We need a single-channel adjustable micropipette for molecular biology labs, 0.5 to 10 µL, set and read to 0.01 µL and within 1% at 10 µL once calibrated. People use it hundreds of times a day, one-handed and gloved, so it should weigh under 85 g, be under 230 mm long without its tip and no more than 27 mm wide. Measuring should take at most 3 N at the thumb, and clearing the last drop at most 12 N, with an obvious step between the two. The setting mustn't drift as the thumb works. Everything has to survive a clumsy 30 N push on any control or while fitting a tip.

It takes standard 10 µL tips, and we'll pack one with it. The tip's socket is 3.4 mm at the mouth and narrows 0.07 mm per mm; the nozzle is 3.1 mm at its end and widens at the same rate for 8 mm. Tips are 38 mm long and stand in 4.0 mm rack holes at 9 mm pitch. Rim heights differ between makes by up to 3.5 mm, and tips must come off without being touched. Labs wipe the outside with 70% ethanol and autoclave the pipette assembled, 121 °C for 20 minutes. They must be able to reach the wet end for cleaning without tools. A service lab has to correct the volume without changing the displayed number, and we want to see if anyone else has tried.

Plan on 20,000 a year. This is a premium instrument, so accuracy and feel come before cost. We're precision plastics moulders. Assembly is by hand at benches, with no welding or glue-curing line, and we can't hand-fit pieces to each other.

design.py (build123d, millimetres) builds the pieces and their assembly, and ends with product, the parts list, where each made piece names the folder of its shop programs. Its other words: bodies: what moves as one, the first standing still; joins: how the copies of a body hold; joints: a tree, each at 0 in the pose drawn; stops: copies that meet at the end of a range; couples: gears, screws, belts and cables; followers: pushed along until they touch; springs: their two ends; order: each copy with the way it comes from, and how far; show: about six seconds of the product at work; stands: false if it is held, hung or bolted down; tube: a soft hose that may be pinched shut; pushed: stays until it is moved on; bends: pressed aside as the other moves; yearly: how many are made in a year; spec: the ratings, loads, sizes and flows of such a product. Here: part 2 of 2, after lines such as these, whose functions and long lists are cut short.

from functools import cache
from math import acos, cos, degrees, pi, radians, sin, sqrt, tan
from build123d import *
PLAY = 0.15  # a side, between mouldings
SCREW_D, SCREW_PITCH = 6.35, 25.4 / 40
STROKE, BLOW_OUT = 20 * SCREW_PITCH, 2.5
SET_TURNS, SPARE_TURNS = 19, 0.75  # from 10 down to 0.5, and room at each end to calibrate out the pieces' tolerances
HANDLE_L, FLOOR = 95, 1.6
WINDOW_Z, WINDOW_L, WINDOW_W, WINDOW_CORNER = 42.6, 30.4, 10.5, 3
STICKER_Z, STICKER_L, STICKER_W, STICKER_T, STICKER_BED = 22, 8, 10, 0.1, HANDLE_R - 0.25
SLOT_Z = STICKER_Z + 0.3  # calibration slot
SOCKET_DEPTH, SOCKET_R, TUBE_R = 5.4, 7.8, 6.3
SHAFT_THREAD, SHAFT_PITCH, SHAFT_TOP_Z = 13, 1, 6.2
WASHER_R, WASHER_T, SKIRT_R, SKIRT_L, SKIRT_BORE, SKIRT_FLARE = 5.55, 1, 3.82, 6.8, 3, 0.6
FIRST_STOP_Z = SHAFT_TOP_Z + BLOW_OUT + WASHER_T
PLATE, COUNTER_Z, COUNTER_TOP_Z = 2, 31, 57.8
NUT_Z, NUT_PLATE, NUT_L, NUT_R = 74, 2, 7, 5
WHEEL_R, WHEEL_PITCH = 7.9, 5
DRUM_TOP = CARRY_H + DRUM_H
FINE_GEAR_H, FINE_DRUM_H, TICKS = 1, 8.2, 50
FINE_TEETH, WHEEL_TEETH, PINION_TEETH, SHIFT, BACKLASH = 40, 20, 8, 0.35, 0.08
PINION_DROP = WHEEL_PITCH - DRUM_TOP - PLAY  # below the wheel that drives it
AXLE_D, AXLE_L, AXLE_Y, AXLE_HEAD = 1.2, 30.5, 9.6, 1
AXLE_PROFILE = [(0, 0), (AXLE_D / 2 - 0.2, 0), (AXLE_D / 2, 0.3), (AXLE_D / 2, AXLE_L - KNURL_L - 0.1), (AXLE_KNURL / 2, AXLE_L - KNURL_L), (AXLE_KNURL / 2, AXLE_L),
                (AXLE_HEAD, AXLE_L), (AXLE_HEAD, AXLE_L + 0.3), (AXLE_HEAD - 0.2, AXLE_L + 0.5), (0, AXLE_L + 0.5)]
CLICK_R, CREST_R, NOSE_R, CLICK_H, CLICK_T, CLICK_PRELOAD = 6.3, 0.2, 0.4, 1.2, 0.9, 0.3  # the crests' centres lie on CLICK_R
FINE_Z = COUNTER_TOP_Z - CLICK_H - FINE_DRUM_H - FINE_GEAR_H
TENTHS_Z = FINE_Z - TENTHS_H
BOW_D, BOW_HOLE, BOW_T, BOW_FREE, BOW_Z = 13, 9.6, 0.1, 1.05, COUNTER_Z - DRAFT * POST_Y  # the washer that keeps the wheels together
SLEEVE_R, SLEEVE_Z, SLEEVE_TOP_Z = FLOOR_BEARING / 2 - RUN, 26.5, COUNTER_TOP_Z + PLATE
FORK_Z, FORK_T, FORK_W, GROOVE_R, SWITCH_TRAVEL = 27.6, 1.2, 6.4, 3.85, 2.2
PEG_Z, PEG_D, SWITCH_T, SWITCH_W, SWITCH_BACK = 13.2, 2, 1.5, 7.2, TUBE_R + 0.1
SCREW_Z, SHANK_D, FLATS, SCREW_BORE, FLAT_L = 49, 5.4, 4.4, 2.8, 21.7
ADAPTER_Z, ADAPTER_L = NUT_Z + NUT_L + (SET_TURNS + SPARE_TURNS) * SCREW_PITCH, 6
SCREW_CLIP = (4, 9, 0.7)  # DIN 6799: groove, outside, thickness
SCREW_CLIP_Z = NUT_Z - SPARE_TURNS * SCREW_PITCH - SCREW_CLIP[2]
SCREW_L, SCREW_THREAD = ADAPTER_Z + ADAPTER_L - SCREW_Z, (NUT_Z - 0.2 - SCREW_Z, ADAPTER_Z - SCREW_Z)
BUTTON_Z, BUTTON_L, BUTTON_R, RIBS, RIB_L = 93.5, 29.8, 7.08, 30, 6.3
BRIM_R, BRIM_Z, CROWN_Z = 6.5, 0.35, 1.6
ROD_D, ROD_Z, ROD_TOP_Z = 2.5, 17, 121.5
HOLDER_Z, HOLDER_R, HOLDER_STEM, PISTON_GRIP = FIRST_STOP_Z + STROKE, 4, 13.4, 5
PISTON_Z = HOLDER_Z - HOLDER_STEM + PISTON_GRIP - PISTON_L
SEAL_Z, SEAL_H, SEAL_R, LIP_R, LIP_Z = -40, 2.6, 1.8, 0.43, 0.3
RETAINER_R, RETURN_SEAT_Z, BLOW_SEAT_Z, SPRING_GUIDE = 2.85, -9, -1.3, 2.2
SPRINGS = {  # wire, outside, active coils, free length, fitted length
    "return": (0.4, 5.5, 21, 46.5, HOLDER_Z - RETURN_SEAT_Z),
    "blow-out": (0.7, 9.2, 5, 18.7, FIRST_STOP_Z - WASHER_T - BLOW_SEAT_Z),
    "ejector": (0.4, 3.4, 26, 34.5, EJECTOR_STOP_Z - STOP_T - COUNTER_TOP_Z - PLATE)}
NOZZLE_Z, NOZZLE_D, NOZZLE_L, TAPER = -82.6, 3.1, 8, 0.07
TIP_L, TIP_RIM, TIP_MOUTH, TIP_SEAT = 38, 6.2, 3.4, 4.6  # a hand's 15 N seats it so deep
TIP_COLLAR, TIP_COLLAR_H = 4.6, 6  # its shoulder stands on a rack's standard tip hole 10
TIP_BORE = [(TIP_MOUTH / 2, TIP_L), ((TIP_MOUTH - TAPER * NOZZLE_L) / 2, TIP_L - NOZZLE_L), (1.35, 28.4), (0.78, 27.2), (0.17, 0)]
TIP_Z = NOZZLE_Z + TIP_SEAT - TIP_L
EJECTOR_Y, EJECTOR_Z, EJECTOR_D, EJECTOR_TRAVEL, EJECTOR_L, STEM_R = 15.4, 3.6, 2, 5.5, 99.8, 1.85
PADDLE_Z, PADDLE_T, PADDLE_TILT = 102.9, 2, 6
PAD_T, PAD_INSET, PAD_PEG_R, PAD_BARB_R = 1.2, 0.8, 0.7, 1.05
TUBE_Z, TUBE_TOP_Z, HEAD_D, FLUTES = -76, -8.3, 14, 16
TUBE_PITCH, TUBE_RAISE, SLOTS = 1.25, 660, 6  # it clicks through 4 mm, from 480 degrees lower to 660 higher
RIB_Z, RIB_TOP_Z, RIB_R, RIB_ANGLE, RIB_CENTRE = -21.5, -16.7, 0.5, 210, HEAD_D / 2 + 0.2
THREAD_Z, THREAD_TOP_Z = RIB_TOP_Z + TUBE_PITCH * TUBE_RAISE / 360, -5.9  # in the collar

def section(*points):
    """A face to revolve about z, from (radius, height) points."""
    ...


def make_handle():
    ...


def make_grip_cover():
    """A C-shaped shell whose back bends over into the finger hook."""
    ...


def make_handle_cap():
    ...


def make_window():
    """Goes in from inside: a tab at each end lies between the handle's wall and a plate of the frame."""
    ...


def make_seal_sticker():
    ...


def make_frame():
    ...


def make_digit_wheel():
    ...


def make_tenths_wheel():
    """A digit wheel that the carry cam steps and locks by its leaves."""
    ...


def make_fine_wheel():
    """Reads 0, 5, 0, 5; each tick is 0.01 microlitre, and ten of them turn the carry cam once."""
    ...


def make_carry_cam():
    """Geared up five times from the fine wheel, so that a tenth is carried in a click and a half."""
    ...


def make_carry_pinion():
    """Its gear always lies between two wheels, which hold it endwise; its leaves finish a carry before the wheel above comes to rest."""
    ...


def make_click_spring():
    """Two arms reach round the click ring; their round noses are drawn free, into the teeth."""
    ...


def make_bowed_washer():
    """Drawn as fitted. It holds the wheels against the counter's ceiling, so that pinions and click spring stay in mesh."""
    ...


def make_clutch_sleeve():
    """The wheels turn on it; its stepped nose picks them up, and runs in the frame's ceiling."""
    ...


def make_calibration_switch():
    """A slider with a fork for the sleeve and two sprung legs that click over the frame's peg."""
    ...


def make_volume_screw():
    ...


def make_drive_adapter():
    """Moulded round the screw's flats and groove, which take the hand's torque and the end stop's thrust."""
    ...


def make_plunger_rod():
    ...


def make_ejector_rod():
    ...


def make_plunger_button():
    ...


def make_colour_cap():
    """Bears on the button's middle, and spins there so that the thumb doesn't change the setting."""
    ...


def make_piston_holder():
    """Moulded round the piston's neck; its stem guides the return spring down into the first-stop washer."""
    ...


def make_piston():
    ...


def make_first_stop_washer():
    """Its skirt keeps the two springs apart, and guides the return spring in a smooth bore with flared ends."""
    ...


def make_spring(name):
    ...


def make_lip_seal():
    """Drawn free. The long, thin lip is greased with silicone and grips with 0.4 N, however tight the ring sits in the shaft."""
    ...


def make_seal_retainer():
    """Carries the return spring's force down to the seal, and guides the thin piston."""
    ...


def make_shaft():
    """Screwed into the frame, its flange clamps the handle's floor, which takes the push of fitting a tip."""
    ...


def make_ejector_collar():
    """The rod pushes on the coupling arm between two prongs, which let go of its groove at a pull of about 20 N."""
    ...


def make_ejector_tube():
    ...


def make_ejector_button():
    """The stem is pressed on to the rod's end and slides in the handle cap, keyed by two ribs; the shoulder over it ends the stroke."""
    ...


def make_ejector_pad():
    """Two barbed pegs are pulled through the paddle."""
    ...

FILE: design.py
def make_tip():
    shoulder = TIP_L - TIP_COLLAR_H
    with BuildPart() as tip:
        revolve(section((0.42, 0), (1.15, 27), (1.86, 27.3), (1.93, shoulder), (TIP_COLLAR / 2, shoulder), (2.38, TIP_L - 0.9), (TIP_RIM / 2, TIP_L - 0.7), (TIP_RIM / 2, TIP_L), *TIP_BORE), Axis.Z)
    return tip.part


def make_screw_clip():
    groove, outside, thickness = SCREW_CLIP
    with BuildPart() as clip:
        with BuildSketch():
            Circle(outside / 2)
            Circle(groove / 2, mode=Mode.SUBTRACT)
            Rectangle(0.84 * groove, outside, align=(Align.CENTER, Align.MIN), mode=Mode.SUBTRACT)
        extrude(amount=thickness)
    return clip.part


def make_pinion_axle():
    with BuildPart() as axle:
        revolve(section(*AXLE_PROFILE), Axis.Z)
    return axle.part


AXIS_HEIGHT = 12


def at(z, y=0):
    return Pos(z, y, AXIS_HEIGHT) * Rot(0, 90, 0)


if __name__ == "__main__":
    wheel, pinion = make_digit_wheel(), make_carry_pinion()
    assembly = Compound(children=[
        at(0) * make_handle(),  # Handle-1
        at(0) * make_grip_cover(),  # Grip cover-1
        at(HANDLE_L) * make_handle_cap(),  # Handle cap-1
        at(WINDOW_Z) * make_window(),  # Window-1
        at(STICKER_Z) * make_seal_sticker(),  # Seal sticker-1
        at(0) * make_frame(),  # Frame-1
        at(FINE_Z) * make_fine_wheel(),  # Fine wheel-1
        at(TENTHS_Z + DRUM_TOP + PLAY, AXLE_Y) * make_carry_cam(),  # Carry cam-1
        at(TENTHS_Z) * make_tenths_wheel(),  # Tenths wheel-1
        *[at(TENTHS_Z - k * WHEEL_PITCH) * wheel for k in (1, 2)],  # Digit wheel
        *[at(TENTHS_Z - k * WHEEL_PITCH - PINION_DROP, AXLE_Y) * pinion for k in (0, 1)],  # Carry pinion
        at(COUNTER_TOP_Z + PLATE - AXLE_L, AXLE_Y) * make_pinion_axle(),  # Pinion axle-1
        at(COUNTER_TOP_Z - (CLICK_H + CLICK_T) / 2) * make_click_spring(),  # Click spring-1
        at(BOW_Z) * make_bowed_washer(),  # Bowed washer-1
        at(SLEEVE_Z) * make_clutch_sleeve(),  # Clutch sleeve-1
        at(FORK_Z) * make_calibration_switch(),  # Calibration switch-1
        at(SCREW_Z) * make_volume_screw(),  # Volume screw-1
        at(SCREW_CLIP_Z) * make_screw_clip(),  # Screw clip-1
        at(ADAPTER_Z) * make_drive_adapter(),  # Drive adapter-1
        at(ROD_Z) * make_plunger_rod(),  # Plunger rod-1
        at(BUTTON_Z) * make_plunger_button(),  # Plunger button-1
        at(BUTTON_Z + BUTTON_L) * make_colour_cap(),  # Colour cap-1
        at(HOLDER_Z) * make_piston_holder(),  # Piston holder-1
        at(PISTON_Z) * make_piston(),  # Piston-1
        at(RETURN_SEAT_Z) * make_spring("return"),  # Return spring-1
        at(FIRST_STOP_Z - WASHER_T) * make_first_stop_washer(),  # First-stop washer-1
        at(BLOW_SEAT_Z) * make_spring("blow-out"),  # Blow-out spring-1
        at(SEAL_Z + SEAL_H) * make_seal_retainer(),  # Seal retainer-1
        at(SEAL_Z) * make_lip_seal(),  # Lip seal-1
        at(NOZZLE_Z) * make_shaft(),  # Shaft-1
        at(EJECTOR_Z, EJECTOR_Y) * make_ejector_rod(),  # Ejector rod-1
        at(COUNTER_TOP_Z + PLATE, EJECTOR_Y) * make_spring("ejector"),  # Ejector spring-1
        at(PADDLE_Z, EJECTOR_Y) * make_ejector_button(),  # Ejector button-1
        at(PADDLE_Z, EJECTOR_Y) * make_ejector_pad(),  # Ejector pad-1
        at(0) * make_ejector_collar(),  # Ejector collar-1
        at(TUBE_Z) * make_ejector_tube(),  # Ejector tube-1
        at(TIP_Z) * make_tip(),  # Tip-1
    ])

BLUE, GREY, DARK, BEIGE = "#1b1b66 plastic", "#cfd1cd plastic", "#3c3f42 plastic", "#b8a888 plastic"


def made(name, material, finish, **more):
    return {name: {"folder": name.lower().replace(" ", "_").replace("-", "_"), "material": material, "finish": finish, **more}}


def thread(male, d, pitch, z0, z1):
    return {"male": male, "d": d, "pitch": pitch, "from": [0, 0, z0], "to": [0, 0, z1]}


def point(z, y=0, up=0):
    return [z, y, AXIS_HEIGHT + up]


def joint(name, kind, on, moves, where, **more):
    return {"name": name, "type": kind, "on": on, "moves": moves, "at": where, "axis": ALONG, **more}


def put(copy, way, travel):
    return {"put": [copy], "from": way, "travel": travel}


def act(name, moved, grip, where, by, curve, hold="Grip cover-1"):
    return {"act": name, "joint": moved, "from": curve[0][0], "to": curve[-1][0], "grip": grip, "at": where, "hold": hold, "by": by, "curve": curve, "source": "worked"}


ALONG, TOP, BELOW, FRONT, BACK = [1, 0, 0], [1, 0, 0], [-1, 0, 0], [0, -1, 0], [0, 1, 0]
VOLUME_RANGE = [-360 * (SET_TURNS + SPARE_TURNS), 360 * SPARE_TURNS]
FULL_STROKE = STROKE + BLOW_OUT
DIGITS = ("units", "tens")
THUMB, PADDLE = point(BUTTON_Z + BUTTON_L + CROWN_Z), point(PADDLE_Z + PADDLE_T + PAD_T, EJECTOR_Y)
SEAL, TAPER_FIT, TIP_GAP = ["Lip seal-1", "Piston-1"], ["Tip-1", "Shaft-1"], TUBE_Z - TIP_Z - TIP_L

product = {
    "name": "Adjustable micropipette 0.5-10 µL",
    "yearly": 20000,
    "stands": False,
    "pieces": {
        **made("Handle", "PP-GF30", BLUE),
        **made("Grip cover", "PP-GF30", BLUE),
        **made("Handle cap", "PP-GF30", BLUE),
        **made("Window", "PMP", "clear"),
        **made("Seal sticker", "PP", "white plastic"),  # self-adhesive film
        **made("Frame", "PPS-GF40", DARK, threads=[thread(False, SHAFT_THREAD, SHAFT_PITCH, FLOOR, FLOOR + SOCKET_DEPTH), thread(False, SCREW_D, SCREW_PITCH, NUT_Z + NUT_L, NUT_Z)]),
        **made("Fine wheel", "PEI", DARK),
        **made("Tenths wheel", "PEEK", DARK),
        **made("Digit wheel", "PEI", DARK),
        **made("Carry cam", "PEEK", BEIGE),
        **made("Carry pinion", "PEEK", BEIGE),
        **made("Pinion axle", "stainless steel 304", "stainless steel"),
        **made("Click spring", "PEEK", BEIGE, flexible=True),
        **made("Bowed washer", "stainless spring steel 301", "stainless steel", flexible=True),
        **made("Clutch sleeve", "PPS-GF40", DARK),
        **made("Calibration switch", "PEI", GREY, flexible=True),
        **made("Volume screw", "stainless steel 303", "stainless steel", threads=[thread(True, SCREW_D, SCREW_PITCH, *SCREW_THREAD)]),
        **made("Drive adapter", "PP-GF30", GREY),
        **made("Plunger rod", "stainless steel 304", "stainless steel"),  # rods and axle are of hard-drawn wire
        **made("Plunger button", "PP", GREY),
        **made("Colour cap", "PP", "white plastic", flexible=True),
        **made("Piston holder", "PPS-GF40", DARK),
        **made("Piston", "stainless steel 316", "stainless steel"),
        **made("Return spring", "stainless steel 304", "stainless steel"),
        **made("First-stop washer", "PVDF", GREY),
        **made("Blow-out spring", "stainless steel 304", "stainless steel"),
        **made("Seal retainer", "PVDF", GREY),
        **made("Lip seal", "rubber FKM", "black rubber"),
        **made("Shaft", "PVDF", "#a9aba8 plastic", threads=[thread(True, SHAFT_THREAD, SHAFT_PITCH, SHAFT_TOP_Z - NOZZLE_Z, -NOZZLE_Z)]),
        **made("Ejector rod", "stainless steel 304", "stainless steel"),
        **made("Ejector spring", "stainless steel 304", "stainless steel"),
        **made("Ejector button", "PP", BLUE),
        **made("Ejector pad", "silicone", GREY),
        **made("Ejector collar", "PP", GREY, threads=[thread(False, HEAD_D, TUBE_PITCH, THREAD_TOP_Z, THREAD_Z)]),
        **made("Ejector tube", "PP", GREY, threads=[thread(True, HEAD_D, TUBE_PITCH, TUBE_TOP_Z - TUBE_Z, RIB_TOP_Z - TUBE_Z)]),
        **made("Tip", "PP medical", "clear"),
        "Screw clip": {"bought": "DIN6799 4", "finish": "stainless steel"},
    },
    "bodies": {
        "handle": ["Handle-1"],
        "screw": ["Volume screw-1", "Screw clip-1", "Drive adapter-1"],
        "plunger": ["Plunger rod-1", "Plunger button-1"],
        "cap": ["Colour cap-1"],
        "piston": ["Piston holder-1", "Piston-1"],
        "washer": ["First-stop washer-1"],
        "sleeve": ["Clutch sleeve-1"],
        "switch": ["Calibration switch-1"],
        "fine wheel": ["Fine wheel-1"],
        "cam": ["Carry cam-1"],
        "tenths wheel": ["Tenths wheel-1"],
        **{f"{digit} pinion": [f"Carry pinion-{k}"] for k, digit in enumerate(DIGITS, 1)},
        **{f"{digit} wheel": [f"Digit wheel-{k}"] for k, digit in enumerate(DIGITS, 1)},
        "ejector": ["Ejector rod-1", "Ejector button-1", "Ejector pad-1", "Ejector collar-1"],
        "tube": ["Ejector tube-1"],
        "tip": ["Tip-1"],
    },
    "joins": [
        ["Grip cover-1", "Handle-1", "snap"], ["Handle cap-1", "Handle-1", "snap"], ["Seal sticker-1", "Handle-1", "glue"],
        ["Pinion axle-1", "Frame-1", "press"], ["Drive adapter-1", "Volume screw-1", "overmould"], ["Screw clip-1", "Volume screw-1", "snap"],
        ["Plunger button-1", "Plunger rod-1", "press"], ["Piston holder-1", "Piston-1", "overmould"],
        ["Ejector button-1", "Ejector rod-1", "press"], ["Ejector pad-1", "Ejector button-1", "snap"], ["Ejector collar-1", "Ejector rod-1", "snap"],
    ],
    "joints": [
        joint("volume", "screw", "handle", "screw", point(NUT_Z + NUT_L / 2), pitch=SCREW_PITCH, range=VOLUME_RANGE, holds_by=["Click spring-1", "Fine wheel-1"]),
        joint("plunger", "slide", "screw", "plunger", point(NUT_Z), range=[-FULL_STROKE, 0]),  # at 10 microlitres; each turn down takes a pitch off the stroke
        joint("cap", "hinge", "plunger", "cap", point(BUTTON_Z + BUTTON_L - 1.5)),
        joint("piston", "hinge", "plunger", "piston", point(ROD_Z + 1)),  # no bearing: only the return spring keeps the holder's socket on the rod's end
        joint("blow-out", "slide", "handle", "washer", point(FIRST_STOP_Z), range=[-BLOW_OUT, 0]),
        joint("calibrate", "slide", "handle", "switch", point(SLOT_Z, -TUBE_R - SWITCH_T / 2), range=[-SWITCH_TRAVEL, 0], holds_by=["Calibration switch-1", "Frame-1"]),
        joint("clutch", "hinge", "switch", "sleeve", point(FORK_Z + FORK_T / 2)),  # the fork holds the sleeve while the screw slides through it
        joint("hundredths", "hinge", "handle", "fine wheel", point(FINE_Z + 5)),
        joint("tenths carry", "hinge", "handle", "cam", point(FINE_Z, AXLE_Y)),
        joint("tenths", "hinge", "handle", "tenths wheel", point(TENTHS_Z + 2.5)),
        *[joint(f"{digit} carry", "hinge", "handle", f"{digit} pinion", point(TENTHS_Z - k * WHEEL_PITCH, AXLE_Y)) for k, digit in enumerate(DIGITS)],
        *[joint(digit, "hinge", "handle", f"{digit} wheel", point(TENTHS_Z - k * WHEEL_PITCH + 2.5)) for k, digit in enumerate(DIGITS, 1)],
        joint("eject", "slide", "handle", "ejector", point(COUNTER_TOP_Z, EJECTOR_Y), range=[-EJECTOR_TRAVEL, 0]),
        joint("ejector height", "screw", "ejector", "tube", point(THREAD_Z + 2), pitch=TUBE_PITCH, range=[-9 * 360, TUBE_RAISE], comes_out=True, holds_by=["Ejector tube-1", "Ejector collar-1"]),
        joint("tip", "slide", "handle", "tip", point(NOZZLE_Z + 2), range=[-12, 0], loose=True, holds_by=["Tip-1", "Shaft-1"]),
    ],
    "stops": [
        {"joint": "volume", "at": VOLUME_RANGE[0], "between": ["Drive adapter-1", "Frame-1"]},
        {"joint": "volume", "at": VOLUME_RANGE[1], "between": ["Screw clip-1", "Frame-1"]},
        {"joint": "plunger", "at": 0, "between": ["Plunger rod-1", "Volume screw-1"]},
        {"joint": "blow-out", "at": -BLOW_OUT, "between": ["First-stop washer-1", "Shaft-1"]},
        {"joint": "eject", "at": 0, "between": ["Ejector rod-1", "Handle cap-1"]},
        {"joint": "eject", "at": -EJECTOR_TRAVEL, "between": ["Ejector button-1", "Handle cap-1"]},
    ],
    "couples": [
        {"follows": "clutch", "drive": "volume", "ratio": 1, "between": ["Clutch sleeve-1", "Volume screw-1"]},  # sliding flats
        {"follows": "hundredths", "drive": "clutch", "ratio": 1, "between": ["Fine wheel-1", "Clutch sleeve-1"]},  # splines, which part when the switch is down
        {"follows": "tenths carry", "drive": "hundredths", "ratio": -FINE_TEETH / PINION_TEETH, "between": ["Carry cam-1", "Fine wheel-1"]},
        *[{"follows": digit, "drive": f"{digit} carry", "ratio": -PINION_TEETH / WHEEL_TEETH, "between": [f"Digit wheel-{k}", f"Carry pinion-{k}"]} for k, digit in enumerate(DIGITS, 1)],
    ],
    "followers": [
        {"joint": "blow-out", "between": ["First-stop washer-1", "Piston holder-1"], "toward": 1},
        {"joint": "tenths", "between": ["Tenths wheel-1", "Carry cam-1"], "pushed": True},
        {"joint": "units carry", "between": ["Carry pinion-1", "Tenths wheel-1"], "pushed": True},
        {"joint": "tens carry", "between": ["Carry pinion-2", "Digit wheel-1"], "pushed": True},
        {"joint": "tip", "between": ["Tip-1", "Ejector tube-1"], "pushed": True},
    ],
    "bends": [["Click spring-1", "Fine wheel-1"], ["Calibration switch-1", "Frame-1"], ["Lip seal-1", "Piston-1"]],
    "springs": [
        {"copy": "Return spring-1", "from": ["handle", point(RETURN_SEAT_Z)], "to": ["piston", point(HOLDER_Z)]},
        {"copy": "Blow-out spring-1", "from": ["handle", point(BLOW_SEAT_Z)], "to": ["washer", point(FIRST_STOP_Z - WASHER_T)]},
        {"copy": "Ejector spring-1", "from": ["handle", point(COUNTER_TOP_Z + PLATE, EJECTOR_Y)], "to": ["ejector", point(COUNTER_TOP_Z + PLATE + SPRINGS["ejector"][4], EJECTOR_Y)]},
    ],
    "order": [
        {"group": "works", "steps": [
            {"put": ["Frame-1"]}, put("Click spring-1", FRONT, 25), put("Bowed washer-1", FRONT, 20), put("Fine wheel-1", FRONT, 20),
            put("Tenths wheel-1", FRONT, 20), *[put(f"Digit wheel-{k}", FRONT, 20) for k in (1, 2)], put("Clutch sleeve-1", BELOW, 65), put("Calibration switch-1", FRONT, 10),
            put("Carry cam-1", BACK, 15), *[put(f"Carry pinion-{k}", BACK, 15) for k in (1, 2)], put("Pinion axle-1", TOP, 55),
            {"group": "screw", "steps": [{"put": ["Volume screw-1"]}, put("Drive adapter-1", TOP, 10)]},  # the adapter is moulded in place
            put("@screw", TOP, 35), put("Screw clip-1", FRONT, 15),
            put("Plunger rod-1", BELOW, 130), put("Ejector spring-1", BACK, 10), put("Ejector rod-1", TOP, 102)]},
        {"put": ["Handle-1"]}, put("Grip cover-1", BACK, 30), {"put": ["Window-1"], "path": [[0, 3.5, 0], [75, 0, 0]]}, put("@works", TOP, 106), put("Handle cap-1", TOP, 48),
        put("Plunger button-1", TOP, 30), put("Colour cap-1", TOP, 8),
        {"group": "paddle", "steps": [{"put": ["Ejector button-1"]}, put("Ejector pad-1", TOP, 6)]}, put("@paddle", TOP, 24),
        {"group": "lower end", "steps": [
            {"put": ["Shaft-1"]}, put("Lip seal-1", TOP, 48), put("Seal retainer-1", TOP, 46), put("Blow-out spring-1", TOP, 10), put("Return spring-1", TOP, 20), put("First-stop washer-1", TOP, 24),
            {"group": "piston", "steps": [{"put": ["Piston-1"]}, put("Piston holder-1", TOP, 8)]}, put("@piston", TOP, 68)]},  # the holder is moulded in place
        put("@lower end", BELOW, 28), put("Ejector collar-1", BELOW, 100), put("Ejector tube-1", BELOW, 76), put("Seal sticker-1", FRONT, 5), put("Tip-1", BELOW, 8),
    ],
    "show": [
        {"move": {"plunger": -STROKE}, "seconds": 0.6}, {"move": {"plunger": 0}, "seconds": 0.8}, {"move": {"plunger": -FULL_STROKE}, "seconds": 0.8}, {"move": {"plunger": 0}, "seconds": 0.5},
        {"move": {"eject": -EJECTOR_TRAVEL}, "seconds": 1.2}, {"move": {"eject": 0}, "seconds": 0.5}, {"move": {"volume": -720}, "seconds": 2},
    ],
    "spec": {
        "size": [241, 53, 24], "grams": 74,
        "mates": [["Shaft-1", "tip cone 10"], ["Tip-1", "tip 10"]],
        "wetted": ["Tip-1"], "meets": ["water", "ethanol", "autoclave"], "range_c": [4, 121],
        "work": [{"drive": "plunger", "by": "finger", "out": "blow-out", "travel": BLOW_OUT}],
        "loads": [{"joint": "plunger", "newtons": 30}, {"joint": "eject", "newtons": 30}, {"on": "Shaft-1", "newtons": 30, "way": TOP, "at": point(NOZZLE_Z)}],
        "flows": [{"of": "air", "in": point(TIP_Z + 0.5), "out": point(SEAL_Z - 1, up=0.75), "bore": 0.3}],
        "acts": [
            act("volume dial", "volume", "Plunger button-1", point(BUTTON_Z + BUTTON_L - RIB_L / 2, up=BUTTON_R - 0.2), [["Click spring-1", "Fine wheel-1"], ["Volume screw-1", "Frame-1"], "Return spring-1"],
                [[-180 * k / TICKS, 20 if k % 2 else 12] for k in range(11)]),
            act("tip on", "tip", "Tip-1", point(TIP_Z + TIP_L - 4, up=2.2), [TAPER_FIT], [[-8, 0], [-0.3, 0], [0, 15]]),
            act("plunger first stop", "plunger", "Colour cap-1", THUMB, ["Return spring-1", SEAL, "grease"], [[0, 1.3], [-STROKE, 2.3]]),
            act("plunger blow-out", "plunger", "Colour cap-1", THUMB, ["Return spring-1", "Blow-out spring-1", SEAL, "grease"], [[0.4 - STROKE, 2.3], [-STROKE, 2.3], [-STROKE - 0.1, 8.3], [-FULL_STROKE, 10.2]]),
            act("tip eject", "eject", "Ejector pad-1", PADDLE, ["Ejector spring-1", TAPER_FIT], [[0, 2.4], [-TIP_GAP, 3], [-TIP_GAP - 0.1, 13], [-TIP_GAP - 0.4, 3.2], [-EJECTOR_TRAVEL, 4.1]]),
            act("knob detent", "ejector height", "Ejector tube-1", point(-24.5, up=HEAD_D / 2 - 0.3), [["Ejector tube-1", "Ejector collar-1"]],
                [[0, 40], [4.8, 160], [6, 90], [54, 90], [55.2, 20], [60, 40]], hold="Ejector collar-1"),
        ],
    },
}
